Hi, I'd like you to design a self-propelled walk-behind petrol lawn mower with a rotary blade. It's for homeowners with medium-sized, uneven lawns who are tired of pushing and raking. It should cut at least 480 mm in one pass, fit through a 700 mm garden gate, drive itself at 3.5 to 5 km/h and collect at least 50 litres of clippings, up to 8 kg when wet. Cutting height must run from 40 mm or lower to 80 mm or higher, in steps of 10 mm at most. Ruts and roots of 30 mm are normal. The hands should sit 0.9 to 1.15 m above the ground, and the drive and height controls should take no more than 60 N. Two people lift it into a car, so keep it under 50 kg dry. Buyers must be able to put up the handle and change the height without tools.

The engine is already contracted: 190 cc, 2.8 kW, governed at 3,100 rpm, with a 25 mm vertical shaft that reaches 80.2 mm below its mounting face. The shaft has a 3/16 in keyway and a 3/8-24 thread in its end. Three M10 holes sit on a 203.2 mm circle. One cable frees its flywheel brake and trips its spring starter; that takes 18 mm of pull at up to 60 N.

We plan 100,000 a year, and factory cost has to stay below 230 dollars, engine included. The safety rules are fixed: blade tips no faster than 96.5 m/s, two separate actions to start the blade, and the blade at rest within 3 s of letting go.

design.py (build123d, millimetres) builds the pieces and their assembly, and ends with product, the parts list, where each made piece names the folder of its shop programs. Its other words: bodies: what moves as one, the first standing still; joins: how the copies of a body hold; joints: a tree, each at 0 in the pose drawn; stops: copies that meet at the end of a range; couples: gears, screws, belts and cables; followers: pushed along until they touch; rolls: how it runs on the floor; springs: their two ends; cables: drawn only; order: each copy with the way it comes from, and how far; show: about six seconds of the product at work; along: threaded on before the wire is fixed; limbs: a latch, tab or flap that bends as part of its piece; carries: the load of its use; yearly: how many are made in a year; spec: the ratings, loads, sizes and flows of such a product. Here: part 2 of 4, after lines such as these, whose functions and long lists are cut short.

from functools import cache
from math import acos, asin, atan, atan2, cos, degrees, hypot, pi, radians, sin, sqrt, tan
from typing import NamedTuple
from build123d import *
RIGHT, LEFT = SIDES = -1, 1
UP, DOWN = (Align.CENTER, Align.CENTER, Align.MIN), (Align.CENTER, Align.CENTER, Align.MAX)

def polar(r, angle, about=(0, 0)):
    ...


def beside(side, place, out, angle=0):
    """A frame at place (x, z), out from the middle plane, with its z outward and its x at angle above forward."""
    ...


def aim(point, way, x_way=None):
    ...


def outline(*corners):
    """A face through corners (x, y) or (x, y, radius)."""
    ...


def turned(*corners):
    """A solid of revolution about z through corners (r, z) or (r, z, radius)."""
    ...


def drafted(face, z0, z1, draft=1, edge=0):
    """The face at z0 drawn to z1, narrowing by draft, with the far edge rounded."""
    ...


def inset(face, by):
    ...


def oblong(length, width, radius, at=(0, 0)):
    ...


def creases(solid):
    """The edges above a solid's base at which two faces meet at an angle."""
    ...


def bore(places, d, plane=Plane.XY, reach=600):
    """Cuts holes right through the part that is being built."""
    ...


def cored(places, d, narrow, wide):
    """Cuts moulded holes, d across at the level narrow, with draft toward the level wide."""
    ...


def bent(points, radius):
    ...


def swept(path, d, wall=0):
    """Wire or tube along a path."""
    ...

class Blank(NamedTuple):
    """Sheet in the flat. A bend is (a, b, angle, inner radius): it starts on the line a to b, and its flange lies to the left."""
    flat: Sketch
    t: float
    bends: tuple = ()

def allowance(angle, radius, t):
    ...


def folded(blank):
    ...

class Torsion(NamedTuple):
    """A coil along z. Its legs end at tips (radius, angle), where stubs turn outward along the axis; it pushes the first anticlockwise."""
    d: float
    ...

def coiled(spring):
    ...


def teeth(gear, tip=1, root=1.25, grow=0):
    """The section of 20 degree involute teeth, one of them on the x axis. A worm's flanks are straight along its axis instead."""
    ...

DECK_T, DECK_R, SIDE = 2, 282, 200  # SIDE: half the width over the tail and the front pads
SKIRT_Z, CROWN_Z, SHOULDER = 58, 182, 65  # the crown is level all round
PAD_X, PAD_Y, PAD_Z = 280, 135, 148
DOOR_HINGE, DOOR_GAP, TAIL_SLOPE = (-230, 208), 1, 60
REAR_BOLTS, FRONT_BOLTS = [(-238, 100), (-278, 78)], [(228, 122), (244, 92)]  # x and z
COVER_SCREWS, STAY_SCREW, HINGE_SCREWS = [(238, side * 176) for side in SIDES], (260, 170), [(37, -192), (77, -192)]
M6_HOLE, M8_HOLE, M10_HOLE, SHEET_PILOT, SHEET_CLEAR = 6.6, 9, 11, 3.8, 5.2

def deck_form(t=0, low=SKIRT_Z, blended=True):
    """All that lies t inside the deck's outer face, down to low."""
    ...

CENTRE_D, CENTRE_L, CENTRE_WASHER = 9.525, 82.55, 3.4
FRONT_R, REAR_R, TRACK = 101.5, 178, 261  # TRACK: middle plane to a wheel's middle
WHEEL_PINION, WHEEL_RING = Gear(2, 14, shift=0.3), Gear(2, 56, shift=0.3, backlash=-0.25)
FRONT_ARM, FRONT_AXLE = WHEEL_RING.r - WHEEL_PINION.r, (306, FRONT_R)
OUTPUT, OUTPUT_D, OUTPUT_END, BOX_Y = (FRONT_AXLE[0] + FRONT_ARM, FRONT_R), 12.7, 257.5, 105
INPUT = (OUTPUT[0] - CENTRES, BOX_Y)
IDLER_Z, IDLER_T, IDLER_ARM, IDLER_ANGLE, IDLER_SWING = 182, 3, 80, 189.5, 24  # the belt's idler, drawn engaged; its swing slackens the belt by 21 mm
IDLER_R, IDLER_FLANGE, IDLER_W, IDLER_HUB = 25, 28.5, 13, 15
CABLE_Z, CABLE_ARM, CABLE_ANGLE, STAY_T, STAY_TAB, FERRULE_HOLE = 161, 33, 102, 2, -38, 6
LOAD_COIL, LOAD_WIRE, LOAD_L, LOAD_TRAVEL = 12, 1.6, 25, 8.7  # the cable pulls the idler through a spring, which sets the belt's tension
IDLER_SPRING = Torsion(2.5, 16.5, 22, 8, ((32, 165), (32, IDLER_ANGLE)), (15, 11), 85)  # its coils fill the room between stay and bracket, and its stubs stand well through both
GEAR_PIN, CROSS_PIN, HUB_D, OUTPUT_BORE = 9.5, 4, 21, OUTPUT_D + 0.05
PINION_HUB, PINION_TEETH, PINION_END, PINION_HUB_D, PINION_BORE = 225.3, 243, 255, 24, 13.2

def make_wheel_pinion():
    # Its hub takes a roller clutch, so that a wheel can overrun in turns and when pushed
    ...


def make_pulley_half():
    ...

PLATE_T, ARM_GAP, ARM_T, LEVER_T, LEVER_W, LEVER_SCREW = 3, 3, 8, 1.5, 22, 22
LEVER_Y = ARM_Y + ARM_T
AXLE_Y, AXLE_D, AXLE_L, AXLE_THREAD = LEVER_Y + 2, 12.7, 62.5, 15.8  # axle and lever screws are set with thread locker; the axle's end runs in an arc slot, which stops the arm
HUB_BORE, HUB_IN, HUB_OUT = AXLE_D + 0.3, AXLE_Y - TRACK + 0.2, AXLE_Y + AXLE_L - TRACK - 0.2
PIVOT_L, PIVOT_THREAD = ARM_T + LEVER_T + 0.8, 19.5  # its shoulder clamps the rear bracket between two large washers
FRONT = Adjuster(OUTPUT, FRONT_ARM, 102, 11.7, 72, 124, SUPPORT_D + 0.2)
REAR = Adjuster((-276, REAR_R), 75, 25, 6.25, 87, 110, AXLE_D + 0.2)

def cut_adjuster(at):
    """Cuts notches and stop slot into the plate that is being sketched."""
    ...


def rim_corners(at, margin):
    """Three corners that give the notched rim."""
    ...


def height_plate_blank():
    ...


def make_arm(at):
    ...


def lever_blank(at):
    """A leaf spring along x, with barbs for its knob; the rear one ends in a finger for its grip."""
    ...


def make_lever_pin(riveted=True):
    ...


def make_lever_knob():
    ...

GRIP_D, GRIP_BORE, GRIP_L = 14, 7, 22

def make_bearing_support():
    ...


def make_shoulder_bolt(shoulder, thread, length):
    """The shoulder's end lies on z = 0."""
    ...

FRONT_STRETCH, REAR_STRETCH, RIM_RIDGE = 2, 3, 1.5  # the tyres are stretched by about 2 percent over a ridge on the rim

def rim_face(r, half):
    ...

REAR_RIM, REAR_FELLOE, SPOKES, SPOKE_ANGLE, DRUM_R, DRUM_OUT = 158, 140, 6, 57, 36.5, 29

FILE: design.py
def make_rear_wheel():
    with BuildPart() as fins:
        with PolarLocations(0, SPOKES):
            for way in (1, -1):
                add(drafted(oblong(112, 4, 0.5, (88, 0)), 0, way * 30, 1.2))
        add(turned((DRUM_R - 1, -20), (REAR_FELLOE + 1, -12), (REAR_FELLOE + 1, 15), (DRUM_R - 1, 26)), mode=Mode.INTERSECT)
    with BuildPart() as wheel:
        with BuildSketch() as windows:
            Circle(REAR_FELLOE - 13)
            Circle(DRUM_R + 10, mode=Mode.SUBTRACT)
            with PolarLocations(REAR_FELLOE / 2, SPOKES):
                Rectangle(REAR_FELLOE, 24, mode=Mode.SUBTRACT)
            fillet(windows.vertices(), 11)
        add(turned((DRUM_R - 1, -1.5), (REAR_FELLOE + 1, -1.5), (REAR_FELLOE + 1, 1.5), (DRUM_R - 1, 1.5)))
        extrude(windows.sketch, amount=2, both=True, mode=Mode.SUBTRACT)
        add(turned((REAR_FELLOE, 0), (REAR_FELLOE + 0.4, 20, 2), *rim_face(REAR_RIM, 20), (REAR_RIM - 3, -20), (REAR_RIM - 3.5, 17, 1), (REAR_FELLOE + 3.5, 17, 1), (REAR_FELLOE + 3, -20), (REAR_FELLOE + 0.4, -20)))
        add(turned((0, HUB_IN), (9.3, HUB_IN), (10.2, HUB_OUT - 3), (20.6, HUB_OUT - 3, 2), (21, DRUM_OUT - 3), (DRUM_R - 3.5, DRUM_OUT - 3), (DRUM_R - 2.8, -22), (DRUM_R - 0.3, -22), (DRUM_R, 0), (DRUM_R - 0.5, DRUM_OUT, 2), (0, DRUM_OUT)))
        add(fins.part)
        with PolarLocations(0, SPOKES):
            add(drafted(oblong(27, 3, 0.6, (21.5, 0)), DRUM_OUT - 2, -20, 0.6))
        add(turned((0, HUB_OUT), (17.6, HUB_OUT), (18, DRUM_OUT), (0, DRUM_OUT)), mode=Mode.SUBTRACT)
        bore([(0, 0)], HUB_BORE)
    return wheel.part


def make_rear_tyre():
    return turned((REAR_RIM - 0.4 - REAR_STRETCH, -20), (REAR_R - 8, -22), (REAR_R, -19, 6), (REAR_R, 19, 6), (REAR_R - 8, 22), (REAR_RIM - 0.4 - REAR_STRETCH, 20))


FRONT_RIM, RING_Z, WEB_Z, CAP_R, CAP_SEAT, CAP_LEGS, FRONT_HALF = 81, -18, -2, 72, 12, 4, 24
CAP_CATCH = WEB_Z - 0.2


def make_front_wheel():
    with BuildPart() as wheel:
        add(turned((0, -FRONT_HALF), (9.6, -FRONT_HALF), (10, WEB_Z), (FRONT_RIM - 3.6, WEB_Z), (FRONT_RIM - 3, -22), *rim_face(FRONT_RIM, 22)[::-1], (FRONT_RIM - 3.2, 22), (FRONT_RIM - 3.6, 1), (10, 1), (9.7, HUB_OUT), (0, HUB_OUT)))
        with Locations((0, 0, RING_Z)):
            Cone(61.6, 61.9, WEB_Z - RING_Z, align=UP)
        with BuildPart(mode=Mode.SUBTRACT):  # the ring's teeth, with draft
            for z, grow in ((RING_Z, 0.16), (WEB_Z, 0)):
                with BuildSketch(Plane.XY.offset(z)):
                    add(teeth(WHEEL_RING, 1.3, 0.95, grow))
            loft(ruled=True)
        with Locations((0, 0, RING_Z - 1)):
            Cone(9.69, 10, WEB_Z - RING_Z + 1, align=UP)
        with PolarLocations(0, 2 * CAP_LEGS, 22.5):
            add(drafted(oblong(70, 2.4, 0.5, (44, 0)), 0, CAP_SEAT, 1))
        with PolarLocations(CAP_R - 2.4, CAP_LEGS, 45):
            Box(5, 12, 8, mode=Mode.SUBTRACT)
        bore([(0, 0)], HUB_BORE)
    return wheel.part


TREAD_ROWS, TREAD_BLOCKS = ((5, 0), (12, 0.9), (19, 2.2)), 52


def make_front_tyre():
    half = [(FRONT_RIM - 0.4 - FRONT_STRETCH, 22), (90, FRONT_HALF), (FRONT_R - 4.5, FRONT_HALF - 1)]
    for (edge, drop), (inner, _) in zip(TREAD_ROWS[::-1], TREAD_ROWS[-2::-1] + ((0, 0),)):
        half += [(FRONT_R - drop, edge), (FRONT_R - drop, inner)][: 1 + bool(inner)]
    with BuildPart() as tyre:
        add(turned(*half, *[(r, -z) for r, z in half[::-1]]))
        with PolarLocations(0, TREAD_BLOCKS, 180 / TREAD_BLOCKS):
            add(Plane.XZ * drafted(outline((88, 26), (95, 20), (FRONT_R - 3.5, 0), (95, -20), (88, -26), (105, -26), (105, 26)), -2, 2, 0), mode=Mode.SUBTRACT)
    return tyre.part


def make_hubcap():
    with BuildPart() as cap:
        add(turned((0, 29), (21, 29), (22, 28), (40, 27.5), (44, 22), (CAP_R - 5, 18), (CAP_R - 4, 22), (CAP_R - 0.3, 22, 1), (CAP_R - 0.15, CAP_SEAT), (CAP_R - 2.2, CAP_SEAT), (CAP_R - 2.5, 16), (42.5, 20), (39, 25.5), (0, 26.5)))
        with PolarLocations(0, 24):
            add(Plane.XZ * drafted(outline((41, 25), (44, 21.5), (CAP_R - 4, 17.5), (CAP_R - 4, 21.5), (41, 27)), -1.5, 1.5, 0) & drafted(oblong(34, 3, 0.5, (54, 0)), 17, 28, 2))
        leg = outline((CAP_R - 2.2, CAP_SEAT + 1), (CAP_R - 0.2, CAP_SEAT + 1), (CAP_R - 0.05, CAP_CATCH), (CAP_R + 0.7, CAP_CATCH), (CAP_R - 0.6, CAP_CATCH - 4), (CAP_R - 1.9, CAP_CATCH - 4))
        with PolarLocations(0, CAP_LEGS, 45):
            add(Plane.XZ * drafted(leg, -5, 5, 0) & drafted(oblong(10, 9, 0.5, (CAP_R, 0)), CAP_SEAT + 1, CAP_CATCH - 4, 1))
    return cap.part


def make_dust_cap():
    face = -FRONT_HALF - 0.2
    with BuildPart() as cap:
        add(turned((0, HUB_IN), (9, HUB_IN), (9.4, face - 2), (75, face - 2, 2), (75.2, RING_Z), (73.3, RING_Z), (73, face), (0, face)))
        cored([(0, 0)], HUB_BORE, HUB_IN, face)
        bore([(FRONT_ARM, 0)], PINION_HUB_D + 1)
    return cap.part


# ---------------------------------------------------------------- handle brackets, rear door, shield, bag and side plug

HANDLE_FOOT, HANDLE_SLOPE, LOCK_U = (-255, 241), 45, 70
HANDLE = Plane((HANDLE_FOOT[0], 0, HANDLE_FOOT[1]), (0, 1, 0), (sin(radians(HANDLE_SLOPE)), 0, cos(radians(HANDLE_SLOPE))))  # x to the left, y up the handle
CHANNEL, CHANNEL_U, LOCK_SQUARE = 18.5, (40, 100), 6.5
ROD_D, ROD_SLEEVE, SHIELD_AT, SHIELD_WIRE, SHIELD_HALF = 10, 13, (-340, 60.5), 5, SIDE - 1  # the shield hangs behind the shut door and under the bag
DOOR_T, DOOR_L, DOOR_HALF, DOOR_H, DOOR_OPEN, DOOR_LIFT = 1, 176, 176, 17, 46, 66
DOOR_SHUT, HOOK_ROOM = DOOR_OPEN + TAIL_SLOPE, 23
LINER_T, LINER_X, LINER_HALF, LINER_EYE = 0.8, 36, 169, 6.1  # a liner in the door lies flat on the rear wall
DOOR_LEG, DECK_LEG, DOOR_SPRING_Y = (41.5, 7.2), (34, -24.6), 89  # the springs lie on the rod under the door's curl, between liner and crown, and hold the shut door with 2.6 N m
DOOR_SPRING = Torsion(3, 8, 84, 27, ((hypot(*DOOR_LEG), 180 - DOOR_OPEN - degrees(atan2(*DOOR_LEG[::-1]))), (hypot(*DECK_LEG), degrees(atan2(*DECK_LEG[::-1])))), (0, 0), 228)


def along(start, slope, u, n=0):
    """The place u up a rearward slope from start and n above it, as x and z."""
    return polar(n, 90 - slope, polar(u, 180 - slope, start))


def on_handle(u, n=0):
    return along(HANDLE_FOOT, HANDLE_SLOPE, u, n)


def on_wall(u, n=0):
    return along(DOOR_HINGE, -TAIL_SLOPE, u, n - DOOR_GAP)


def handle_bracket_blank():
    (low, high), start, edge = CHANNEL_U, CHANNEL - PLATE_T, CHANNEL + 12
    channel = [(low - 3, 22, 2), (low - 3, start - 1.5, 1.4), (low, start - 1.5, 1.4), (low, edge, 3), (high, edge, 3)]
    channel += [(u, -n, r) for u, n, r in channel[::-1]]
    with BuildSketch() as flat:
        add(outline((-228, 84, 6), (-206, 124, 20), *rim_corners(REAR, 7), *[(*on_handle(u, n), r) for u, n, r in channel], (-367, 224, 20), (-367, 120, 30), (-351, 54.5, 8), (-300, 54.5, 10)))
        cut_adjuster(REAR)
        holes = [(REAR.pivot, 8.5), (DOOR_HINGE, ROD_D + 0.3), (SHIELD_AT, SHIELD_WIRE + 0.3), (HANDLE_FOOT, 8.2)]
        for place, d in holes + [(place, M8_HOLE) for place in REAR_BOLTS]:
            with Locations(place):
                Circle(d / 2, mode=Mode.SUBTRACT)
        with Locations(on_handle(LOCK_U)):
            Circle(M8_HOLE / 2, mode=Mode.SUBTRACT)
    return Blank(flat.sketch, PLATE_T, [(on_handle(high, start), on_handle(low, start), -90, PLATE_T), (on_handle(low, -start), on_handle(high, -start), -90, PLATE_T)])


DOOR_TRIM = outline((-20, -4), (-9, -13, 8), (9, -13, 8), (22, 0, 10), (DOOR_L + 3, 0), (DOOR_L + 3, -40), (-20, -40))


@cache
def door_form(t):
    """x runs from the hinge to the free edge."""
    near, far, wide, notch = DOOR_L - 53, DOOR_L - 8, DOOR_HALF - 9, 120
    panel = outline((near, -wide, 14), (far, -wide, 8), (far, -notch, 8), (near + 17, -notch, 18), (near + 17, notch, 18), (far, notch, 8), (far, wide, 8), (near, wide, 14))
    with BuildPart() as form:
        side = outline((t - DOOR_H, -30), (DOOR_L - t, -30), (DOOR_L - t, DOOR_H - t, 7 - t), (t - DOOR_H, DOOR_H - t, DOOR_H - t))
        add(Plane.XZ * drafted(side, t - DOOR_HALF, DOOR_HALF - t, 0))
        fillet(creases(form.part), 6 - t)
        for boss in (panel, oblong(11, 184, 5.4, (near + 33, 0))):
            add(drafted(inset(boss, 0.4 * t), DOOR_H - t, DOOR_H + 2.5 - t, 45))
    return form.part


DOOR_HOLE = ROD_D + 0.4


def make_door():
    with BuildPart() as door:
        add(door_form(0))
        add(door_form(DOOR_T), mode=Mode.SUBTRACT)
        add(Plane.XZ * drafted(DOOR_TRIM, -SIDE, SIDE, 0), mode=Mode.SUBTRACT)
        add(drafted(oblong(30, 16, 3, (-20, 0)), -20, 20, 0), mode=Mode.SUBTRACT)  # the way for the springs' legs
        bore([(0, 0)], DOOR_HOLE, Plane.XZ)
    return door.part


def liner_blank():
    """Its web, in which the springs' legs lie, has a lap under the door's skin, and its far end one on the door's rim."""
    t, half = LINER_T, LINER_HALF
    bend, root, end = allowance(90, t, t), LINER_X + 2 * t, DOOR_L - DOOR_T - 2 * t
    web = root - bend - (DOOR_H - DOOR_T + DOOR_GAP - 4 * t)
    with BuildSketch() as flat:
        add(outline(*[(x, side * half, 3) for side in SIDES for x in (web - bend - 10, end + bend + 8)[::-side]]))
        with Locations(*[(root - bend - (LINER_EYE + DOOR_GAP - 2 * t), side * DOOR_SPRING_Y) for side in SIDES]):
            Circle(2.5, mode=Mode.SUBTRACT)
    return Blank(flat.sketch, t, [((root, -half), (root, half), 90, t), ((web, -half), (web, half), -90, t), ((end, half), (end, -half), 90, t)])


ROD_L, WIRE_L = 2 * (SIDE + PLATE_T) + 2.6, 2 * (SIDE + PLATE_T) + 3.2


def make_rod(d, length):
    """Headed at z = 0; a push-on washer or cap holds the far end."""
    return turned((0, d / 4), (0.8 * d, d / 4), (0.8 * d, 0), (d / 2, 0), (d / 2, -length), (0, -length))


def shield_section():
    with BuildSketch() as section:
        Circle(5.4)
        with Locations((0, -25)):
            Rectangle(2.4, 41)
        with Locations((0, -48)):
            Circle(7)
            Circle(4.8, mode=Mode.SUBTRACT)
        Circle(SHIELD_WIRE / 2 + 0.5, mode=Mode.SUBTRACT)
    return section.sketch


def make_shield():
    return drafted(shield_section(), -SHIELD_HALF, SHIELD_HALF, 0)


FRAME_D, FRAME_Y, BAG_SLOPE, BAG_L, CLOTH, SEAM = 7, 181, 29, 706, 0.8, 12
HOOK_SLOPE, HOOK_L = 105, 18  # the hooks lean back under the rod, so that the load draws them on
BAG_TIP, BAG_PULL = 3, 300  # to take the bag off, its mouth is tipped up off the rod, and it is drawn back
FRAME_N = (ROD_SLEEVE + FRAME_D) / 2
STRUT_Y, STRUT_U, FLAP_U, FLAP_FOOT = FRAME_Y - FRAME_D, 420, 58, 46  # inside the bag and under the door
BAR_U = ((FRAME_N + FRAME_D) * cos(radians(DOOR_OPEN - BAG_SLOPE)) + FRAME_D / 2 + DOOR_GAP + 0.05) / sin(radians(DOOR_OPEN - BAG_SLOPE))  # the door rests on a bar across the frame
MOUTH_N, MOUTH_U = CLOTH + FRAME_D / 2, 163  # the mouth lies on the rear wall beside and under the outlet
CARRY_D, CARRY_U, CARRY_N, CARRY_L, CARRY_HALF, CARRY_RISE, CARRY_LAP = 8, 165, 38, 169, 20, 12, 50
BAG = Plane((DOOR_HINGE[0], 0, DOOR_HINGE[1]), (0, 1, 0), (sin(radians(BAG_SLOPE)), 0, cos(radians(BAG_SLOPE))))  # x to the left, y up the bag's top
BAG_TOP, BAG_BACK, BAG_BOTTOM = Vector(CARRY_U + 14, FRAME_N + FRAME_D / 2), Vector(BAG_L + 6.5, FRAME_N + FRAME_D / 2), Vector(480, -350)  # inside the cloth


def on_bag(x, z):
    place = BAG.to_local_coords(Vector(x, 0, z))
    return Vector(place.Y, place.Z)


def frame_path():
    """Round the bag's top, with a hook over the door rod at each end."""
    with BuildLine() as path:
        FilletPolyline(*[(x, u, FRAME_N) for x, u in ((-FRAME_Y, 0), (-FRAME_Y, BAG_L), (FRAME_Y, BAG_L), (FRAME_Y, 0))], radius=14)
        for x in (-FRAME_Y, FRAME_Y):
            hook = TangentArc((x, 0, FRAME_N), (x, *polar(FRAME_N, 90 + HOOK_SLOPE - BAG_SLOPE)), tangent=(0, -1, 0))
            Line(hook @ 1, hook @ 1 + HOOK_L * (hook % 1))
    return path.wire()


def mouth_path():
    """From a lap under the frame, down the deck's rear wall and across."""
    lap, turn = FRAME_N - FRAME_D, radians(BAG_SLOPE + TAIL_SLOPE)
    corner = (MOUTH_N - DOOR_GAP - lap * cos(turn)) / sin(turn)
    leg = [(*along(DOOR_HINGE, BAG_SLOPE, 75, lap), 0), (*along(DOOR_HINGE, BAG_SLOPE, corner, lap), 35), (*on_wall(MOUTH_U, MOUTH_N), 14)]
    corners = [(x, side * FRAME_Y, z, r) for side in SIDES for x, z, r in leg[::-side]]
    return bent([corner[:3] for corner in corners], [corner[3] for corner in corners[1:-1]])


def strut_path():
    """Props the frame from the foot of the mouth, in x and z."""
    return bent([on_wall(MOUTH_U - 23, MOUTH_N - 2), *[along(DOOR_HINGE, BAG_SLOPE, u, FRAME_N) for u in (STRUT_U, STRUT_U + 30)]], 14)


def bar_path():
    return bent([(side * (FRAME_Y + 3), 0) for side in SIDES], 0)


def carry_path():
    """From laps on the frame, inward under the door's edge and round the loop."""
    lap = FRAME_N + (FRAME_D + CARRY_D) / 2
    end, tip = [polar(run, CARRY_RISE, (CARRY_U, CARRY_N)) for run in (CARRY_L - CARRY_HALF, CARRY_L)]
    with BuildLine() as path:
        for side in SIDES:
            FilletPolyline((side * FRAME_Y, CARRY_U - CARRY_LAP, lap), (side * FRAME_Y, CARRY_U, lap), (side * CARRY_HALF, CARRY_U, CARRY_N), (side * CARRY_HALF, *end), radius=14)
        ThreePointArc((-CARRY_HALF, *end), (0, *tip), (CARRY_HALF, *end))
    return path.wire()


def panel_blank(corners, starts, ends, flap):
    """Cloth that runs along y through corners; seams fold over the side panels, and a flap (half width, angle) at its end."""
    radius, half = FRAME_D / 2, FRAME_Y + CLOTH
    runs = [b - a for a, b in zip(corners, corners[1:])]
    turns = [a.get_angle(b) for a, b in zip(runs, runs[1:])]
    setbacks = [0, *[radius * tan(radians(turn / 2)) for turn in turns], 0]
    seam, y, edge, bends, seams = half + allowance(90, radius, CLOTH) + SEAM, 0, [(half - 1, 0)], [], []
    for k, (run, (wide, turn)) in enumerate(zip(runs, [*[(half - 1, turn) for turn in turns], flap])):
        end = y + run.length - setbacks[k] - setbacks[k + 1]
        y0, y1 = y + starts[k], end - ends[k]
        edge += [(half - 1, y0), (seam, y0), (seam, y1), (half - 1, y1)]
        seams += [((half, y1), (half, y0), -90, radius), ((-half, y0), (-half, y1), -90, radius)]
        bends.append(((-wide, end), (wide, end), -turn, radius))
        y = end + allowance(turn, radius, CLOTH)
    edge += [(half - 1, end - 4), (wide, end - 4), (wide, y + SEAM)]
    return Blank(outline(*edge, *[(-x, y) for x, y in edge[::-1]]), CLOTH, bends + seams)


BAG_DOWN = (BAG_BOTTOM - BAG_BACK).normalized()
BAG_TURN, BAG_SEAM = BAG_DOWN.get_angle(Vector(1, 0)), BAG_BACK + 10 * BAG_DOWN


def bag_top_blank():
    """Its flap lies over the back."""
    setback = FRAME_D / 2 * tan(radians(BAG_TURN / 2)) - CLOTH / sin(radians(BAG_TURN))
    return panel_blank([BAG_TOP, BAG_BACK - (setback, 0)], [4], [26], (FRAME_Y - 4, BAG_TURN))

def bag_panel_blank():
    """Back and bottom, with a hem round the mouth's wire."""
    to_mouth = on_bag(*on_wall(MOUTH_U, MOUTH_N)) - BAG_BOTTOM
    return panel_blank([BAG_SEAM, BAG_BOTTOM, BAG_BOTTOM + to_mouth.rotate(Axis.Z, degrees(asin(FRAME_D / 2 / to_mouth.length)))], [22, 16], [16, 30], (FRAME_Y - 16, 180))


def bag_flap_blank():
    """Runs on from the bag's top under the bar, and down to the rear wall above the outlet, where the blown air presses it on."""
    half, down = DOOR_HALF - 1.5, on_bag(*on_wall(FLAP_FOOT, 2 * CLOTH)) - Vector(FLAP_U, BAG_TOP.Y - CLOTH / 2)
    flat = outline(*[(side * half, y, 3) for side in SIDES for y in (BAG_TOP.X + SEAM, FLAP_U - down.length)[::-side]])
    return Blank(flat, CLOTH, [((half, FLAP_U), (-half, FLAP_U), -down.get_angle(Vector(-1, 0)), FRAME_D / 2)])


def bag_side_blank():
    corners = Vector(24, BAG_TOP.Y), BAG_BACK, BAG_BOTTOM, on_bag(*on_wall(MOUTH_U + 1, -3)), on_bag(*on_wall(36, -3))
    return Blank(inset(outline(*[(c.X, c.Y) for c in corners]), FRAME_D / 2), CLOTH)


PLUG_HINGE, PLUG_X, PLUG_WALL, PLUG_PIN, PLUG_LIFT = (-204, 201), 57, 2.5, 6, 168  # the hinge as y and z
KNUCKLE_R, KNUCKLE_IN, KNUCKLE_OUT, KNUCKLE_END, HINGE_T = 12, 33, 62, 3, 2
PLUG_PIN_X = KNUCKLE_IN + KNUCKLE_END + 0.2
PLUG_PIN_L = 2 * PLUG_PIN_X + 5
PLUG_FRAME = Plane((PLUG_X, *PLUG_HINGE), (1, 0, 0), (0, -1, 0))  # y up, z outward
PLUG_FACE = Plane((0, -112, 80), z_dir=(sin(radians(9)), sin(radians(9)), 1))
PLUG_LEGS = (-30, -11.5), (17, -15.55)  # the spring lies on a nylon arbor, and holds the shut plug with 1.2 N m
PLUG_SPRING = Torsion(3, 10.5, 54, 17, [(hypot(x, y), degrees(atan2(y, x))) for x, y in PLUG_LEGS], (0, 0), 92)

PLUG_PLAN = outline((-92, -117, 14), (96, -117, 14), (82, -KNUCKLE_R, 22), (-84, -KNUCKLE_R, 22))
PLUG_RIM = outline((-98, -121, 18), (102, -121, 18), (90, -28, 5), (-91, -28, 5))


def plug_prism(plan, t):
    return drafted(inset(plan, t), 0, 110, 2)


def plug_form(t):
    with BuildPart() as form:
        add(plug_prism(PLUG_PLAN, t))
        split(bisect_by=PLUG_FACE.offset(-t), keep=Keep.BOTTOM)
        fillet(creases(form.part), 9 - t)
    return form.part


def plug_clearance(gap=0.2):
    return PLUG_FRAME.location.inverse() * deck_form(-gap, SKIRT_Z, False)


def plug_rim(t):
    """The lip that lies on the deck round the opening, with the room behind it."""
    return (plug_prism(PLUG_RIM, t) & plug_clearance(0.2 + PLUG_WALL - t)) - plug_prism(PLUG_PLAN, PLUG_WALL / 2)


def knuckle_core(side):
    """What a slide forms: the knuckle's hollow and the pin's hole."""
    hollow = turned((0, KNUCKLE_IN - 1), (PLUG_PIN / 2 + 0.15, KNUCKLE_IN - 1), (PLUG_PIN / 2 + 0.15, KNUCKLE_IN + KNUCKLE_END), (8.8, KNUCKLE_IN + KNUCKLE_END), (9.3, KNUCKLE_OUT + 1), (0, KNUCKLE_OUT + 1))
    return Rot(0, side * 90, 0) * hollow


def make_plug():
    with BuildPart() as plug:
        add([plug_form(0), plug_rim(0)])
        add(plug_form(PLUG_WALL), mode=Mode.SUBTRACT)
        add(drafted(oblong(2 * KNUCKLE_IN, 40, 1, (0, -10)), 0, 12, 2), mode=Mode.SUBTRACT)  # room for the hinge bracket
        add(plug_clearance(), mode=Mode.SUBTRACT)
        panel = Plane(PLUG_FACE.origin, (1, 0, -sin(radians(9))), PLUG_FACE.z_dir)
        add(panel * drafted(outline((-72, 8, 8), (76, 8, 8), (68, 76, 14), (-68, 76, 14)), 0, -0.8, 40), mode=Mode.SUBTRACT)
        for side in SIDES:
            knuckle = turned((0, KNUCKLE_IN), (4, KNUCKLE_IN), (KNUCKLE_R + 0.3, KNUCKLE_IN + 0.5, 1), (KNUCKLE_R + 0.3, KNUCKLE_OUT - 0.3), (0, KNUCKLE_OUT + 0.3))
            add(Rot(0, side * 90, 0) * knuckle)
            for x in (KNUCKLE_IN + 4, KNUCKLE_OUT - 12):  # gussets
                add(Plane.YZ.offset(side * x) * drafted(outline((-13.5, 0), (4, 10), (-14.5, 44)), -1.2, 1.2, 0) & drafted(oblong(2.4, 60, 0.3, (side * x, 0)), 0, 45, 0.6))
            add(knuckle_core(side), mode=Mode.SUBTRACT)
    return plug.part


def hinge_blank():
    """About the foot of the hinge axis, x along it."""
    half, out = KNUCKLE_IN - 0.5 - 2 * HINGE_T, HINGE_SCREWS[0][1] - PLUG_HINGE[0]
    eye = half + allowance(90, HINGE_T, HINGE_T) + PLUG_HINGE[1] - CROWN_Z - 2 * HINGE_T
    ear = [(eye + 7, -7, 6), (eye + 7, 7, 6), (half + 8, out + 8, 3)]
    with BuildSketch() as flat:
        add(outline(*ear, *[(-x, y, r) for x, y, r in ear[::-1]]))
        with Locations((eye, 0), (-eye, 0)):
            Circle(PLUG_PIN / 2 + 0.15, mode=Mode.SUBTRACT)
        with Locations(*[(x - PLUG_X, out) for x, _ in HINGE_SCREWS]):
            Circle(SHEET_CLEAR / 2, mode=Mode.SUBTRACT)
    return Blank(flat.sketch, HINGE_T, [((half, out + 8), (half, -7), 90, HINGE_T), ((-half, -7), (-half, out + 8), 90, HINGE_T)])


# ---------------------------------------------------------------- handles and controls, x to the left and y up the handle

TUBE_D, TUBE_WALL = 22, 1.5
TUBE_R = TUBE_D / 2
LOWER_Y, LOWER_TOP, LOWER_BEND, FLAT_END, FLAT_L = SIDE - TUBE_WALL, 781, 45, -14, 134
FLAT_W, FLAT_BLEND = pi * (TUBE_D - TUBE_WALL) / 2 + TUBE_WALL, 1.2 * TUBE_D
UPPER_END, UPPER_TOP, UPPER_BEND, JOINT_U = 660, 1100, 65, 692
SADDLE_CUT, SADDLE_END, SADDLE_R = 3, 772, 8
UPPER_Y = LOWER_Y + SADDLE_CUT + sqrt(TUBE_R**2 - (TUBE_R - TUBE_WALL) ** 2 + SADDLE_CUT**2)
BAIL_U, GUIDE_U, TIES_U, PEG_X, PEG_HOLE = 910, 842, (570, 215), 28, 5.5
SPARE_U, BAIL_D, BAIL_HOLE = (876, 944), 7, 7.5
LOWER_HOLES, CROSSBAR_HOLES, CLIP_HOLE = [(0, 8.2), (215, 5), (648, 6.5), (JOINT_U, 8.5)], (-51, 51), 5
FOAM_D, FOAM_BORE, CONTROL_HALF = 32, 20.5, 49
CABLE_D, CABLE_AT = 5, polar(TUBE_R + 2.5, 56)  # the cables run in from the left tube, one above and one below it


def hoop(half, end, top, radius):
    return bent([(-half, end), (-half, top), (half, top), (half, end)], radius)


def pressed_end():
    """A tube's end, pressed flat below z = 0 and round again above."""
    with BuildPart() as end:
        for less, mode in ((0, Mode.ADD), (TUBE_WALL, Mode.SUBTRACT)):
            with BuildSketch():
                SlotOverall(FLAT_W - 2 * less, 2 * TUBE_WALL - 1.98 * less)
            with BuildSketch(Plane.XY.offset(FLAT_BLEND)):
                Circle(TUBE_R - less)
            loft(mode=mode)
        with BuildSketch():
            SlotOverall(FLAT_W, 2 * TUBE_WALL)
        extrude(amount=-FLAT_L)
    return end.part


def make_lower_handle():
    with BuildPart() as handle:
        add(swept(hoop(LOWER_Y, FLAT_END + FLAT_L + FLAT_BLEND, LOWER_TOP, LOWER_BEND), TUBE_D, TUBE_WALL))
        with Locations(*[aim((side * LOWER_Y, FLAT_END + FLAT_L, 0), (0, 1, 0), (0, 0, 1)) for side in SIDES]):
            add(pressed_end())
        for u, d in LOWER_HOLES:
            bore([(u, 0)], d, Plane.YZ)
        bore([(x, 0) for x in CROSSBAR_HOLES], CLIP_HOLE, Plane.XZ.offset(TUBE_R - LOWER_TOP), TUBE_R / 2)
        add(Plane.YZ * drafted(oblong(LOCK_SQUARE, LOCK_SQUARE, 0.3, (LOCK_U, 0)), -SIDE, SIDE, 0), mode=Mode.SUBTRACT)
    return handle.part


def saddle_cut():
    edge = UPPER_Y - SADDLE_CUT
    return oblong(2 * edge, SADDLE_END - UPPER_END + 40, SADDLE_R, (0, (SADDLE_END + UPPER_END - 40) / 2))


UPPER_HOLES = [(JOINT_U, 8.5), (GUIDE_U, M6_HOLE), (BAIL_U, BAIL_HOLE), *[(u, M6_HOLE) for u in SPARE_U]]


def make_upper_handle():
    with BuildPart() as handle:
        add(swept(hoop(UPPER_Y, UPPER_END, UPPER_TOP, UPPER_BEND), TUBE_D, TUBE_WALL))
        add(drafted(saddle_cut(), -20, 20, 0), mode=Mode.SUBTRACT)
        split(bisect_by=Plane.YZ, keep=Keep.BOTTOM)
        mirror(about=Plane.YZ)
        for u, d in UPPER_HOLES:
            bore([(u, 0)], d, Plane.YZ)
        bore([(side * PEG_X, UPPER_TOP) for side in SIDES], PEG_HOLE)
    return handle.part


SPACER_L, SPACER_PLAY = 70, 0.3


def saddle_section():
    """About the upper tube's axis, x outward: what lies between its wall and the lower tube."""
    with BuildSketch() as section:
        with Locations((SPACER_PLAY, 0)):
            Circle(TUBE_R - TUBE_WALL - SPACER_PLAY)
        with Locations((LOWER_Y - UPPER_Y - SPACER_PLAY, 0)):
            Circle(TUBE_R + SPACER_PLAY, mode=Mode.SUBTRACT)
        split(bisect_by=Plane.YZ.offset(-1))
    return section.sketch


def make_saddle_spacer():
    # Fills the saddle, so that the handle bolt clamps through solid metal
    with BuildPart() as spacer:
        add(drafted(saddle_section(), UPPER_END + 2 - JOINT_U, UPPER_END + 2 + SPACER_L - JOINT_U, 0))
        bore([(0, 0)], 8.5, Plane.YZ)
    return spacer.part


def make_foam_grip():
    return swept(bent([(-CONTROL_HALF - 0.5, UPPER_TOP), (-UPPER_Y, UPPER_TOP), (-UPPER_Y, UPPER_TOP - UPPER_BEND - 6)], UPPER_BEND), FOAM_D, (FOAM_D - FOAM_BORE) / 2)


KNOB_FLOOR, NUT_AF, HANDLE_KNOB, WING_KNOB = 4, {6: 10, 8: 13}, (62, 22, 8), (36, 16, 6)


def make_knob(length, height, thread):
    """A cored bar knob; its nut is pressed into the hub."""
    hub = NUT_AF[thread] * 0.58 + 2.8
    with BuildPart() as knob:
        Cone(hub - 0.5, hub, height, align=UP)
        wings = outline((-length / 2, -6, 4), (0, -hub + 1), (length / 2, -6, 4), (length / 2, 6, 4), (0, hub - 1), (-length / 2, 6, 4))
        add(drafted(wings, height, height * 0.35, 2, 2))
        cells = round((length / 2 - hub - 2) / 6.5)
        pitch = (length / 2 - hub - 0.5) / cells
        for x in [way * (hub + pitch * (k + 0.5) - 0.8) for way in (1, -1) for k in range(cells)]:
            add(drafted(oblong(pitch - 1.6, 8.6, 1, (x, 0)), height, height * 0.35 + 2.4, 1), mode=Mode.SUBTRACT)
        with BuildSketch(Plane.XY.offset(KNOB_FLOOR)):
            RegularPolygon(NUT_AF[thread] / 2 - 0.04, 6, major_radius=False, rotation=30)
        extrude(amount=height, taper=-0.6, mode=Mode.SUBTRACT)
        bore([(0, 0)], thread + 0.5)
    return knob.part


EYE_R, GUIDE_IN, GUIDE_L, GUIDE_THREAD = 8, 2.6, 34, 18


def guide_path():
    """The shank lies on -x, the eye beyond the tube's wall at x = 0."""
    with BuildLine() as path:
        shank = Line((-GUIDE_L, 0), (0, 0))
        neck = JernArc(shank @ 1, shank % 1, EYE_R, -60)
        JernArc(neck @ 1, neck % 1, EYE_R, 280)
    return path.wire()


CLAMP_U, CLAMP_L = 805, 30
CLAMP_PLAN = oblong(CLAMP_L, TUBE_D + 7, 2.5)
CLAMP_TAB = oblong(60, 14, 5, (GUIDE_U - CLAMP_U - 18, 0))
BRIDGE_AT, BRIDGE_L, BRIDGE_Z = (1, 0), 9, TUBE_R + 8.6  # a bridge keeps the sheath in its slot, and is cored through the floor


def clamp_window():
    return drafted(oblong(BRIDGE_L + 1, CABLE_D + 0.3, 0.3, BRIDGE_AT), BRIDGE_Z, TUBE_R - 1, -3)


def make_cable_clamp():
    """Straddles the tube from the inside, z away from it; the brake cable's sheath butts on the end of its slot, and the long hole sets the cable."""
    with BuildPart() as clamp:
        add(drafted(CLAMP_PLAN, -6, TUBE_R + 3, 1, 1.9))
        add(drafted(CLAMP_TAB, TUBE_R, TUBE_R + 3, 1))
        add(Plane.YZ * drafted(outline((-TUBE_R - 0.4, -7), (TUBE_R + 0.4, -7), (TUBE_R + 0.1, TUBE_R, 1), (-TUBE_R - 0.1, TUBE_R, 1)), -20, 20, 0), mode=Mode.SUBTRACT)
        for side in SIDES:
            rib = [(-12, 2.4), (9, 2.4), (9, 1), (12, 1), (12, 4.8), (-12, 4.8)]
            add(drafted(outline(*[(x, side * y) for x, y in rib[::side]]), TUBE_R + 2, TUBE_R + 11, 1))
        add(drafted(oblong(BRIDGE_L, 8, 0.5, BRIDGE_AT), BRIDGE_Z, TUBE_R + 11, 1))
        add(clamp_window(), mode=Mode.SUBTRACT)
        add(drafted(oblong(M6_HOLE + 6, M6_HOLE, 3.2, (GUIDE_U - CLAMP_U, 0)), TUBE_R - 1, TUBE_R + 4, 0), mode=Mode.SUBTRACT)
    return clamp.part


# The drive control, about the middle of the crossbar
SHELL, DRIVE_H, DRIVE_PIVOT, DRIVE_SWING, DRIVE_EYE, LEVER_HALF = 2.2, 15, (10, -30), 22, (-20, -82), 6
DRIVE_SCREWS = [DRIVE_PIVOT, (34, -22), (4, -103)]  # from below
DRIVE_NOSE = Plane((47, -119, 0), (0, 0, 1), (cos(radians(-30)), sin(radians(-30)), 0))
DRIVE_PLAN = outline((-CONTROL_HALF, 15, 7), (-CONTROL_HALF, -16, 20), (-27, -112, 24), (41, -129.4, 6), (53, -108.6, 6), (30, -94, 9), (CONTROL_HALF, -16, 20), (CONTROL_HALF, 15, 7))
DRIVE_BLADE = [(-60, -20), (-158, -20, 42), (-187, -54, 3), (-180, -60, 3), (-152, -33, 30), (-60, -39)]


def drive_form(t):
    return drafted(inset(DRIVE_PLAN, t), 0, DRIVE_H - t, 2, 4.5 - t)


def drive_ways():
    """The ways through a cover's wall for the tube, the lever and the cable."""
    released = [Vector(x - DRIVE_PIVOT[0], y - DRIVE_PIVOT[1]).rotate(Axis.Z, DRIVE_SWING) + Vector(DRIVE_PIVOT) for x, y in (DRIVE_BLADE[-1], (-14, -42))]
    slot = outline(DRIVE_BLADE[0], *[(p.X, p.Y) for p in released], (-14, DRIVE_BLADE[0][1]))
    return [Plane.YZ * Solid.make_cylinder(TUBE_R, 120, Plane.XY.offset(-60)), drafted(inset(slot, -0.14), -1, LEVER_HALF + 0.5, 1), DRIVE_NOSE * Solid.make_cylinder(4, 20, Plane.XY.offset(-8))]


def make_drive_cover(top):
    with BuildPart() as cover:
        add(drive_form(0))
        add(drive_form(SHELL), mode=Mode.SUBTRACT)
        add(drive_ways(), mode=Mode.SUBTRACT)
        with Locations(*[(side * PEG_X, 0, TUBE_R - 3) for side in SIDES]):
            Cone(2.6, 2.7, DRIVE_H - TUBE_R + 2, align=UP)  # pegs in the tube's holes
        with Locations(*DRIVE_SCREWS):
            Cone(4.3, 4.5, DRIVE_H - 1, align=UP)
        cored(DRIVE_SCREWS, 3.2 if top else 4.4, DRIVE_H - 1.6 * top, 0)
        with Locations(DRIVE_PIVOT):
            add(turned((4, LEVER_HALF + 0.3), (6.4, LEVER_HALF + 0.3), (6.5, DRIVE_H - 1), (4, DRIVE_H - 1)))
        if top:
            add(drafted(outline((-41, 6, 3), (-22, -100, 16), (19, -100, 16), (41, 6, 3)), DRIVE_H, DRIVE_H - 0.5, 30), mode=Mode.SUBTRACT)
            add(DRIVE_NOSE * Pos(DRIVE_H, 0, -9) * Solid.make_box(8, 12, 6, Plane((-4, -6, -3))), mode=Mode.SUBTRACT)  # window over the cable's thumbwheel
    return cover.part if top else cover.part.mirror(Plane.XY)


def make_drive_lever():
    x, y = DRIVE_PIVOT
    plan = outline((x + 12.5, y + 12.5, 12), (x - 12, y + 12.5, 8), (x - 20, DRIVE_BLADE[0][1], 8), *DRIVE_BLADE[1:], (-22, -41.5, 4), (DRIVE_EYE[0] - 7, DRIVE_EYE[1] - 7, 5), (DRIVE_EYE[0] + 4, DRIVE_EYE[1] - 7, 5), (x + 12.5, y - 6, 12))
    with BuildPart() as lever:
        add(drafted(plan, -LEVER_HALF, LEVER_HALF, 1))
        add(drafted(inset(plan, 2.6), LEVER_HALF, 3 - LEVER_HALF, 1), mode=Mode.SUBTRACT)
        with Locations((x, y, -LEVER_HALF)):
            Cone(7.8, 7.5, 2 * LEVER_HALF, align=UP)
        cored([DRIVE_PIVOT], 9.2, -LEVER_HALF, LEVER_HALF)
        bore([DRIVE_EYE], 3)
    return lever.part


# The bail and the start control, about the bail's pivot: x forward, y up the bail, z to the right, from the control's parting
BAIL_L, BAIL_Y, BAIL_LEAN, START_Y, START_H, JOG = 170, 183, 7, 170, 24, (143, 62)
BAIL_IN = 19  # how far each sprung end stands in its tube
BAIL_AT, BULGE_H = on_handle(BAIL_U), START_Y - JOG[0] + 6.5
START = Plane.XZ.location * Location((*BAIL_AT, -START_Y), (0, 0, BAIL_LEAN))
BAIL_SWING = 90 - HANDLE_SLOPE - BAIL_LEAN - degrees(asin((DRIVE_H + BAIL_D / 2) / BAIL_L))
START_PLAN = outline((-18, -22, 12), (52, -22, 14), (52, 38, 14), (39, 54, 12), (39, 120, 8), (-18, 120, 9))
START_SCREWS = [(-10.5, 108), (29.5, 90), (31, 58), (-9.5, -13)]
PIN_X, PIN_D, PIN_L, BUTTON_SEAT, BUTTON_STROKE, BUTTON_Y, PIN_RIB = 18, 5, 70, 14, 8, 114.8, 74  # the button's pin couples the bail to the latch
PIN_TIP = BUTTON_Y + BUTTON_SEAT - PIN_L
PIN_HEAD, PIN_HEAD_T, HOOK_PLAY = 8, 1.5, 0.8  # its head hooks under the latch's nose for as long as the bail is held
LATCH_T, LATCH_EYE = 3, (40, 10)  # the bail's swing draws the brake cable 20 mm
LATCH_WAY, LATCH_GUIDE = LATCH_T / 2 + 0.3, oblong(32, 2, 0.5, (22, 42))  # a rib in each cover keeps the latch's nose in line with the pin
BAIL_SPRING = Torsion(1.6, 8, 9, 5, ((18, 76), (24, -20)), (11, 10), 70)
SPRING_EYE, SPRING_BOSS_Z = 2.4, 16.8  # a boss in the inner cover takes the whole of the spring's stub
LUG = polar(TUBE_R + 9, 90 - HANDLE_SLOPE - BAIL_LEAN, polar(-25, 180 - HANDLE_SLOPE - BAIL_LEAN))  # it rests on the tube and stops the bail


def bail_path():
    end = UPPER_Y - TUBE_R + BAIL_IN
    with BuildLine() as path:
        corners = [(-end, 0), (-BAIL_Y, 0, 10.5), (-BAIL_Y, BAIL_L, 36), (BAIL_Y, BAIL_L, 28), (BAIL_Y, JOG[1], 10.5), (*JOG, 10.5), (JOG[0], 0, 10.5), (end, 0)]
        FilletPolyline(*[(0, a, START_Y - y) for y, a, *_ in corners], radius=[c[2] for c in corners[1:-1]])
    return path.wire()


@cache
def start_form(t, inner):
    """A cover's body on +z; the inner one bulges over the bail's crank, the outer one has the stop lug."""
    with BuildPart() as form:
        add(drafted(inset(START_PLAN, t), 0, START_H - t, 2, 7 - t))
        if inner:
            add(drafted(inset(oblong(15, JOG[1] + 18, 7, (0, JOG[1] / 2)), t), 15, BULGE_H - t, 2, 4 - t))
        else:
            with BuildSketch() as lug:
                SlotCenterPoint((LUG[0] + 2, LUG[1] + 13), LUG, 18.8 - 2 * t)
            add(drafted(lug.sketch, 15, UPPER_Y - START_Y + 8 - t, 1, 4 - t))
    return form.part


def start_ways(inner):
    """The ways through a cover's wall for the button, the cable and the bail's leg."""
    button = Plane.XZ * Pos(PIN_X, 0) * Solid.make_cylinder(11.2, 10, Plane.XY.offset(-124))
    leg = Plane.XZ * drafted(outline((-4.1, -1), (4.1, -1), (3.7, BAIL_Y - START_Y + 3.7, 3.6), (-3.7, BAIL_Y - START_Y + 3.7, 3.6)), -124, -114, 0)
    return [button] if inner else [button, leg, drafted(oblong(28, 16, 1, (40, -20)), -1, 13, 1)]


def make_start_cover(inner):
    with BuildPart() as cover:
        add(start_form(0, inner))
        add(start_form(SHELL, inner), mode=Mode.SUBTRACT)
        for y, d in ((PIN_RIB, PIN_D + 0.3), (BUTTON_Y - BUTTON_STROKE, 11)):  # ribs guide the pin, seat its spring and stop the button
            add(drafted(oblong(19, 2, 0.5, (PIN_X - 1.5, y - 1)), START_H - 1, 0, 0.6))
            add(Plane.XZ * Pos(PIN_X, 0) * Solid.make_cylinder(d / 2, 4, Plane.XY.offset(-y - 1)), mode=Mode.SUBTRACT)
        with Locations(*START_SCREWS):
            Cone(3.7, 4, START_H - 1, align=UP)
        cored(START_SCREWS, 3.6 if inner else 2.5, START_H - 2 * (not inner), 0)
        roof = BULGE_H - SHELL if inner else START_H
        add(drafted(LATCH_GUIDE, START_H - 1, LATCH_WAY, 0.6))
        add(turned((0, LATCH_WAY), (6.2, LATCH_WAY), (6.5, roof), (0, roof)) & start_form(1, inner))
        cored([(0, 0)], BAIL_D + 0.3, roof, 0)
        if inner:
            add(drafted(oblong(8.2, 20, 0.5, (0, 10)), 0, roof, 0.6), mode=Mode.SUBTRACT)
            eye = BAIL_SPRING.eye(1, SPRING_EYE)
            with Locations((*eye, SPRING_BOSS_Z)):
                Cone(2.9, 3, START_H - 1 - SPRING_BOSS_Z, align=UP)
            cored([eye], SPRING_EYE, START_H, SPRING_BOSS_Z)
        else:
            with Locations((-3.5, 22, 0)):
                Cone(2.5, 2.8, START_H - 1, align=UP)  # the latch's stop
        add(start_ways(inner), mode=Mode.SUBTRACT)
    return cover.part if inner else cover.part.mirror(Plane.XY)


def make_button():
    return turned((PIN_D / 2, 0), (5.2, 0), (5.4, 15), (8.7, 15), (9, 0), (13, 0), (12.95, 2.5), (11, 2.5), (10.7, 17.5, 2.5), (7, 17.5), (6, 17), (0, 17), (0, BUTTON_SEAT), (PIN_D / 2, BUTTON_SEAT))


BUTTON_COIL, BUTTON_WIRE = 10, 0.8


def make_button_spring():
    return make_ring(BUTTON_COIL - 2 * BUTTON_WIRE, BUTTON_COIL, BUTTON_Y - PIN_RIB)


START_PIN_STEPS = [(PIN_HEAD, 0, PIN_HEAD_T), (PIN_D, PIN_HEAD_T, PIN_L)]


def make_start_pin():
    with BuildPart() as pin:
        for d, z0, z1 in START_PIN_STEPS:
            with Locations((0, 0, z0)):
                Cylinder(d / 2, z1 - z0, align=UP)
    return pin.part


def latch_blank():
    """The control lever: the pin comes down in front of its nose. Its cable lifts the engine's brake, which also lets the wound spring starter go."""
    front, top, chin = PIN_X - PIN_HEAD / 2 - 0.6, PIN_TIP - 1.5, PIN_TIP - BUTTON_STROKE + PIN_HEAD_T + HOOK_PLAY + 0.1
    x, y = LATCH_EYE
    with BuildSketch() as flat:
        add(outline((-9, -9, 8), (9, -9, 8), (x + 5.5, y - 4, 5), (x + 5.5, y + 5.5, 4), (front - 2.4, y + 5.5, 6), (front - 2.4, chin, 0.6), (front, chin, 0.4), (front, top, 1.5), (2, top, 3), (-1, 24), (-1, 19, 3), (-9, 6, 8)))
        for place, d in (((0, 0), BAIL_D + 0.3), (LATCH_EYE, 3), (BAIL_SPRING.eye(0, 3), 3)):
            with Locations(place):
                Circle(d / 2, mode=Mode.SUBTRACT)
    return Blank(flat.sketch, LATCH_T)

# ---------------------------------------------------------------- standard parts

HEX = {6: (10, 4, 5.2, 7), 8: (13, 5.3, 6.8, 9.2), 10: (16, 6.4, 8.4, 11.4), CENTRE_D: (14.3, 6, 0, 0)}  # across flats; heights of head, nut and lock nut
M6_LOCK, M10_LOCK = (6.1, 11.8, 1.6), (10.2, 18.1, 2.2)  # DIN 127 washers: bore, outside, thickness
AXLE_CAPS = {5: (11.5, 4.6, 0.3, 0.2), 6: (15, 7, 0.3, 0.25), 10: (19.5, 7.4, 0.4, 0.3)}  # push-on caps: diameter, height, sheet of cap and of washer
BUSH_PLAY, BUSH_PRESS = 0.04, 0.04  # sintered bushes are sold over size in the bore and outside


def hexagon(flats, height):
    with BuildPart() as head:
        with BuildSketch():
            RegularPolygon(flats / 2, 6, major_radius=False)
        extrude(amount=height)
    return head.part


def make_bolt(d, length):
    with BuildPart() as bolt:
        add(hexagon(*HEX[d][:2]))
        Cylinder(d / 2, length, align=DOWN)
    return bolt.part


def make_nut(d, height=0, lock=False):
    flats, _, plain, locking = HEX[d]
    with BuildPart() as nut:
        add(hexagon(flats, height or plain))
        if lock:
            Cone(0.47 * flats, 0.4 * flats, locking, align=UP)
        bore([(0, 0)], d)
    return nut.part


def make_ring(inner, outer, height):
    return turned((inner / 2, 0), (outer / 2, 0), (outer / 2, height), (inner / 2, height))


def make_screw(d, length, tapping=True):
    """Pan head with a cross recess, or button head with a socket."""
    head, point = (0.83 * d, 0.8 * d) if tapping else (0.55 * d, 0.1 * d)
    with BuildPart() as screw:
        add(turned((0, head), (0.6 * d, head), (0.95 * d, 0.5 * head), (0.95 * d, 0), (d / 2, 0), (d / 2, point - length), (d / 2 - point / 2, -length), (0, -length)))
        with Locations((0, 0, head * 0.4)):
            add([Solid.make_box(d, 0.2 * d, d, Plane((-d / 2, -0.1 * d, 0))).rotate(Axis.Z, a) for a in (0, 90)] if tapping else hexagon(0.6 * d, d), mode=Mode.SUBTRACT)
    return screw.part


def make_bush(bore_d, outer, length, flange, t):
    inside, outside = (bore_d + BUSH_PLAY) / 2, (outer + BUSH_PRESS) / 2
    return turned((inside, t), (flange / 2, t), (flange / 2, 0), (outside, 0), (outside, t - length), (inside, t - length))


def make_dowel(d, length):
    return turned((0, 0), (0.4 * d, 0), (d / 2, d / 10), (d / 2, length - d / 10), (0.4 * d, length), (0, length))

def make_idler_pulley():
    edge = IDLER_W / 2
    return turned((7, -3), (11, -3), (11, -1), (IDLER_R - 1, -1), (IDLER_R - 1, -edge), (IDLER_FLANGE, -edge), (IDLER_FLANGE, 1 - edge), (IDLER_R, 1 - edge),
                  (IDLER_R, edge - 1), (IDLER_FLANGE, edge - 1), (IDLER_FLANGE, edge), (IDLER_R - 1, edge), (IDLER_R - 1, 1), (11, 1), (11, 3), (7, 3))


def make_spring_pin():
    with BuildPart() as pin:
        Cylinder(CROSS_PIN / 2, 20)
        Cylinder(CROSS_PIN / 2 - 0.8, 20, mode=Mode.SUBTRACT)
    return pin.part


def make_cap_washer(d):
    """The dished, toothed washer in a push-on cap."""
    across, _, sheet, t = AXLE_CAPS[d]
    edge, rise = across / 2 - sheet, 0.07 * across
    with BuildPart() as washer:
        Cylinder(edge, t, align=UP)
        with Locations((0, 0, t)):
            Cone(edge, d / 2, rise, align=UP)
        Cone(edge - 0.3, d / 2 - 0.3, rise, align=UP, mode=Mode.SUBTRACT)
        bore([(0, 0)], d)
        with PolarLocations(d / 2 + 0.03 * across, 6):
            Box(0.12 * across, 0.1 * d + 0.4, across, mode=Mode.SUBTRACT)
    return washer.part


def make_axle_cap(d):
    across, height, sheet, _ = AXLE_CAPS[d]
    with BuildPart() as cap:
        for less, mode in ((0, Mode.ADD), (sheet, Mode.SUBTRACT)):
            r, top, rise = across / 2 - less, height - less, 0.65 * height
            ball = (r**2 + rise**2) / (2 * rise)
            add(Solid.make_cylinder(r, top) & Pos(0, 0, top - ball) * Solid.make_sphere(ball), mode=mode)
    return cap.part


def make_circlip(groove, t):
    with BuildPart() as clip:
        add(make_ring(groove, 1.32 * groove, t))
        with Locations((-groove / 2, 0)):
            Box(8, groove / 5, 4, mode=Mode.SUBTRACT)
    return clip.part


def make_saddle_bolt(d, length):
    """Its head is curved to a tube that lies along x."""
    with BuildPart() as bolt:
        Cylinder(d + 1, 12)
        with Locations(Location((0, 0, -TUBE_R), (0, 90, 0))):
            Cylinder(TUBE_R + 3, 30, mode=Mode.INTERSECT)
            Cylinder(TUBE_R, 30, mode=Mode.SUBTRACT)
        with Locations((0, 0, 1)):
            Cylinder(d / 2, length + 1, align=DOWN)
    return bolt.part


def make_carriage_bolt():
    with BuildPart() as bolt:
        add(turned((0, 3.5), (4, 3), (8, 0.6), (8, 0), (3, 0), (3, -20), (0, -20)))
        Box(6, 6, 4, align=DOWN)
    return bolt.part


CLEVIS_L, CLEVIS_HOLES = 25.4, (7.2, 21.8)  # with the hairpins in the outer holes, the legs spring out of their seats and the handle folds


def make_clevis_pin():
    with BuildPart() as pin:
        add(turned((0, 3), (7, 3), (7, 0), (3.97, 0), (3.97, -CLEVIS_L), (0, -CLEVIS_L)))
        bore([(0, -z) for z in CLEVIS_HOLES], 2, Plane.YZ)
    return pin.part


def make_hairpin():
    with BuildLine() as wire:
        leg = Line((12, 0), (-14, 0))
        loop = JernArc(leg @ 1, leg % 1, 3.6, -200)
        dip = TangentArc(loop @ 1, (-4, 5), tangent=loop % 1)
        TangentArc(dip @ 1, (6, 4.6), tangent=dip % 1)
    return swept(wire.wire(), 1.6)


def make_cable_tie():
    with BuildPart() as tie:
        with BuildSketch() as bundle:
            with BuildLine():
                CenterArc((0, 0), TUBE_R, 0, 360)
                for side in SIDES:
                    CenterArc((CABLE_AT[0], side * CABLE_AT[1]), CABLE_D / 2, 0, 360)
            make_hull()
        add(drafted(inset(bundle.sketch, -1.3), -2.4, 2.4, 0))
        extrude(amount=2.4, both=True, mode=Mode.SUBTRACT)
        with Locations((-TUBE_R - 0.5, 0)):
            Box(5.6, 8, 7.9, align=(Align.MAX, Align.CENTER, Align.CENTER))
    return tie.part


def make_ferrule():
    """The drive cable's sheath ends in it, and its flange bears on the bracket's tab."""
    nose = FERRULE_HOLE / 2 + 0.04
    return turned((1, -5), (nose - 0.5, -5), (nose, -4), (nose, 0), (4.5, 0), (4.5, 2), (3.5, 2), (3.5, 12), (CABLE_D / 2, 12), (CABLE_D / 2, 2), (1, 2))


def make_nipple():
    """The drive cable's end, which bears on the load spring."""
    return turned((0, -6), (4, -6), (4, 0), (LOAD_COIL / 2, 0), (LOAD_COIL / 2, 2), (0, 2))


def make_thumbwheel():
    """The drive cable's adjuster: a ferrule with a wheel that lies behind the cover's wall."""
    return turned((0, -11), (8.5, -11), (8.5, -4), (4, -4), (4, 0.1), (5.5, 0.1), (5.5, 10), (3.5, 12), (3.5, 20), (0, 20))


# ---------------------------------------------------------------- assembly

BOX = Pos(OUTPUT[0], BOX_Y, OUTPUT[1])
DOOR = aim((DOOR_HINGE[0], 0, DOOR_HINGE[1]), (sin(radians(DOOR_OPEN)), 0, cos(radians(DOOR_OPEN))), (-cos(radians(DOOR_OPEN)), 0, sin(radians(DOOR_OPEN))))
DRIVE = HANDLE.location * Pos(0, UPPER_TOP)
GUIDE = HANDLE.location * aim((GUIDE_IN - UPPER_Y - TUBE_R, GUIDE_U, 0), (0, 1, 0), (-1, 0, 0))
STARTER = GUIDE * Pos(sqrt(3) * EYE_R, 0, 3) * Rot(0, 0, 90)
IDLER_FRAME = Pos(*INPUT, IDLER_Z) * Rot(0, 0, CABLE_ANGLE)
FERRULE = aim((INPUT[0] + STAY_TAB + STAY_T, INPUT[1] + CABLE_ARM, CABLE_Z), (-1, 0, 0))
FLIP, UPRIGHT = Rot(180, 0, 0), Rot(-90, 0, 0)
LOAD = IDLER_FRAME * aim((CABLE_ARM, -IDLER_T / 2, CABLE_Z - IDLER_Z), (0, -1, 0))
M8_WASHER = 1.6
CORNERS = [(at, side) for at in (FRONT, REAR) for side in SIDES]
SPRING_AT = {"Idler spring-1": Pos(*INPUT, (PAD_Z + STAY_T + IDLER_Z - IDLER_SPRING.height) / 2),
             "Plug spring-1": aim((PLUG_X - PLUG_SPRING.height / 2, *PLUG_HINGE), (1, 0, 0), (0, 1, 0)), "Bail spring-1": START * Pos(0, 0, 3 * LATCH_T / 2),
             "Door spring right-1": beside(LEFT, DOOR_HINGE, -DOOR_SPRING_Y), "Door spring left-1": beside(RIGHT, DOOR_HINGE, -DOOR_SPRING_Y)}


def lever_frame(at, side):
    return beside(side, at.pivot, LEVER_Y, at.angle)


def across(side, u, out, inward=False):
    """A frame on the handle, z across it and x up it."""
    return HANDLE.location * aim((side * out, u, 0), (-side if inward else side, 0, 0), (0, 1, 0))


if __name__ == "__main__":
    pulley_half, wheel_pinion, support = make_pulley_half(), make_wheel_pinion(), make_bearing_support()
    height_plate, handle_bracket, rear_lever, door_spring = folded(height_plate_blank()), folded(handle_bracket_blank()), folded(lever_blank(REAR)), coiled(DOOR_SPRING)
    pivot_plate, pivot_bar, front_lever, lever_knob, lever_grip = make_arm(FRONT), make_arm(REAR), folded(lever_blank(FRONT)), make_lever_knob(), make_ring(GRIP_BORE, GRIP_D, GRIP_L)
    front_wheel, front_tyre, hubcap, dust_cap, rear_wheel, rear_tyre = make_front_wheel(), make_front_tyre(), make_hubcap(), make_dust_cap(), make_rear_wheel(), make_rear_tyre()
    lever_pin, axle_bolt, pivot_bolt = make_lever_pin(), make_shoulder_bolt(AXLE_L, 8, AXLE_THREAD), make_shoulder_bolt(PIVOT_L, 8, PIVOT_THREAD)
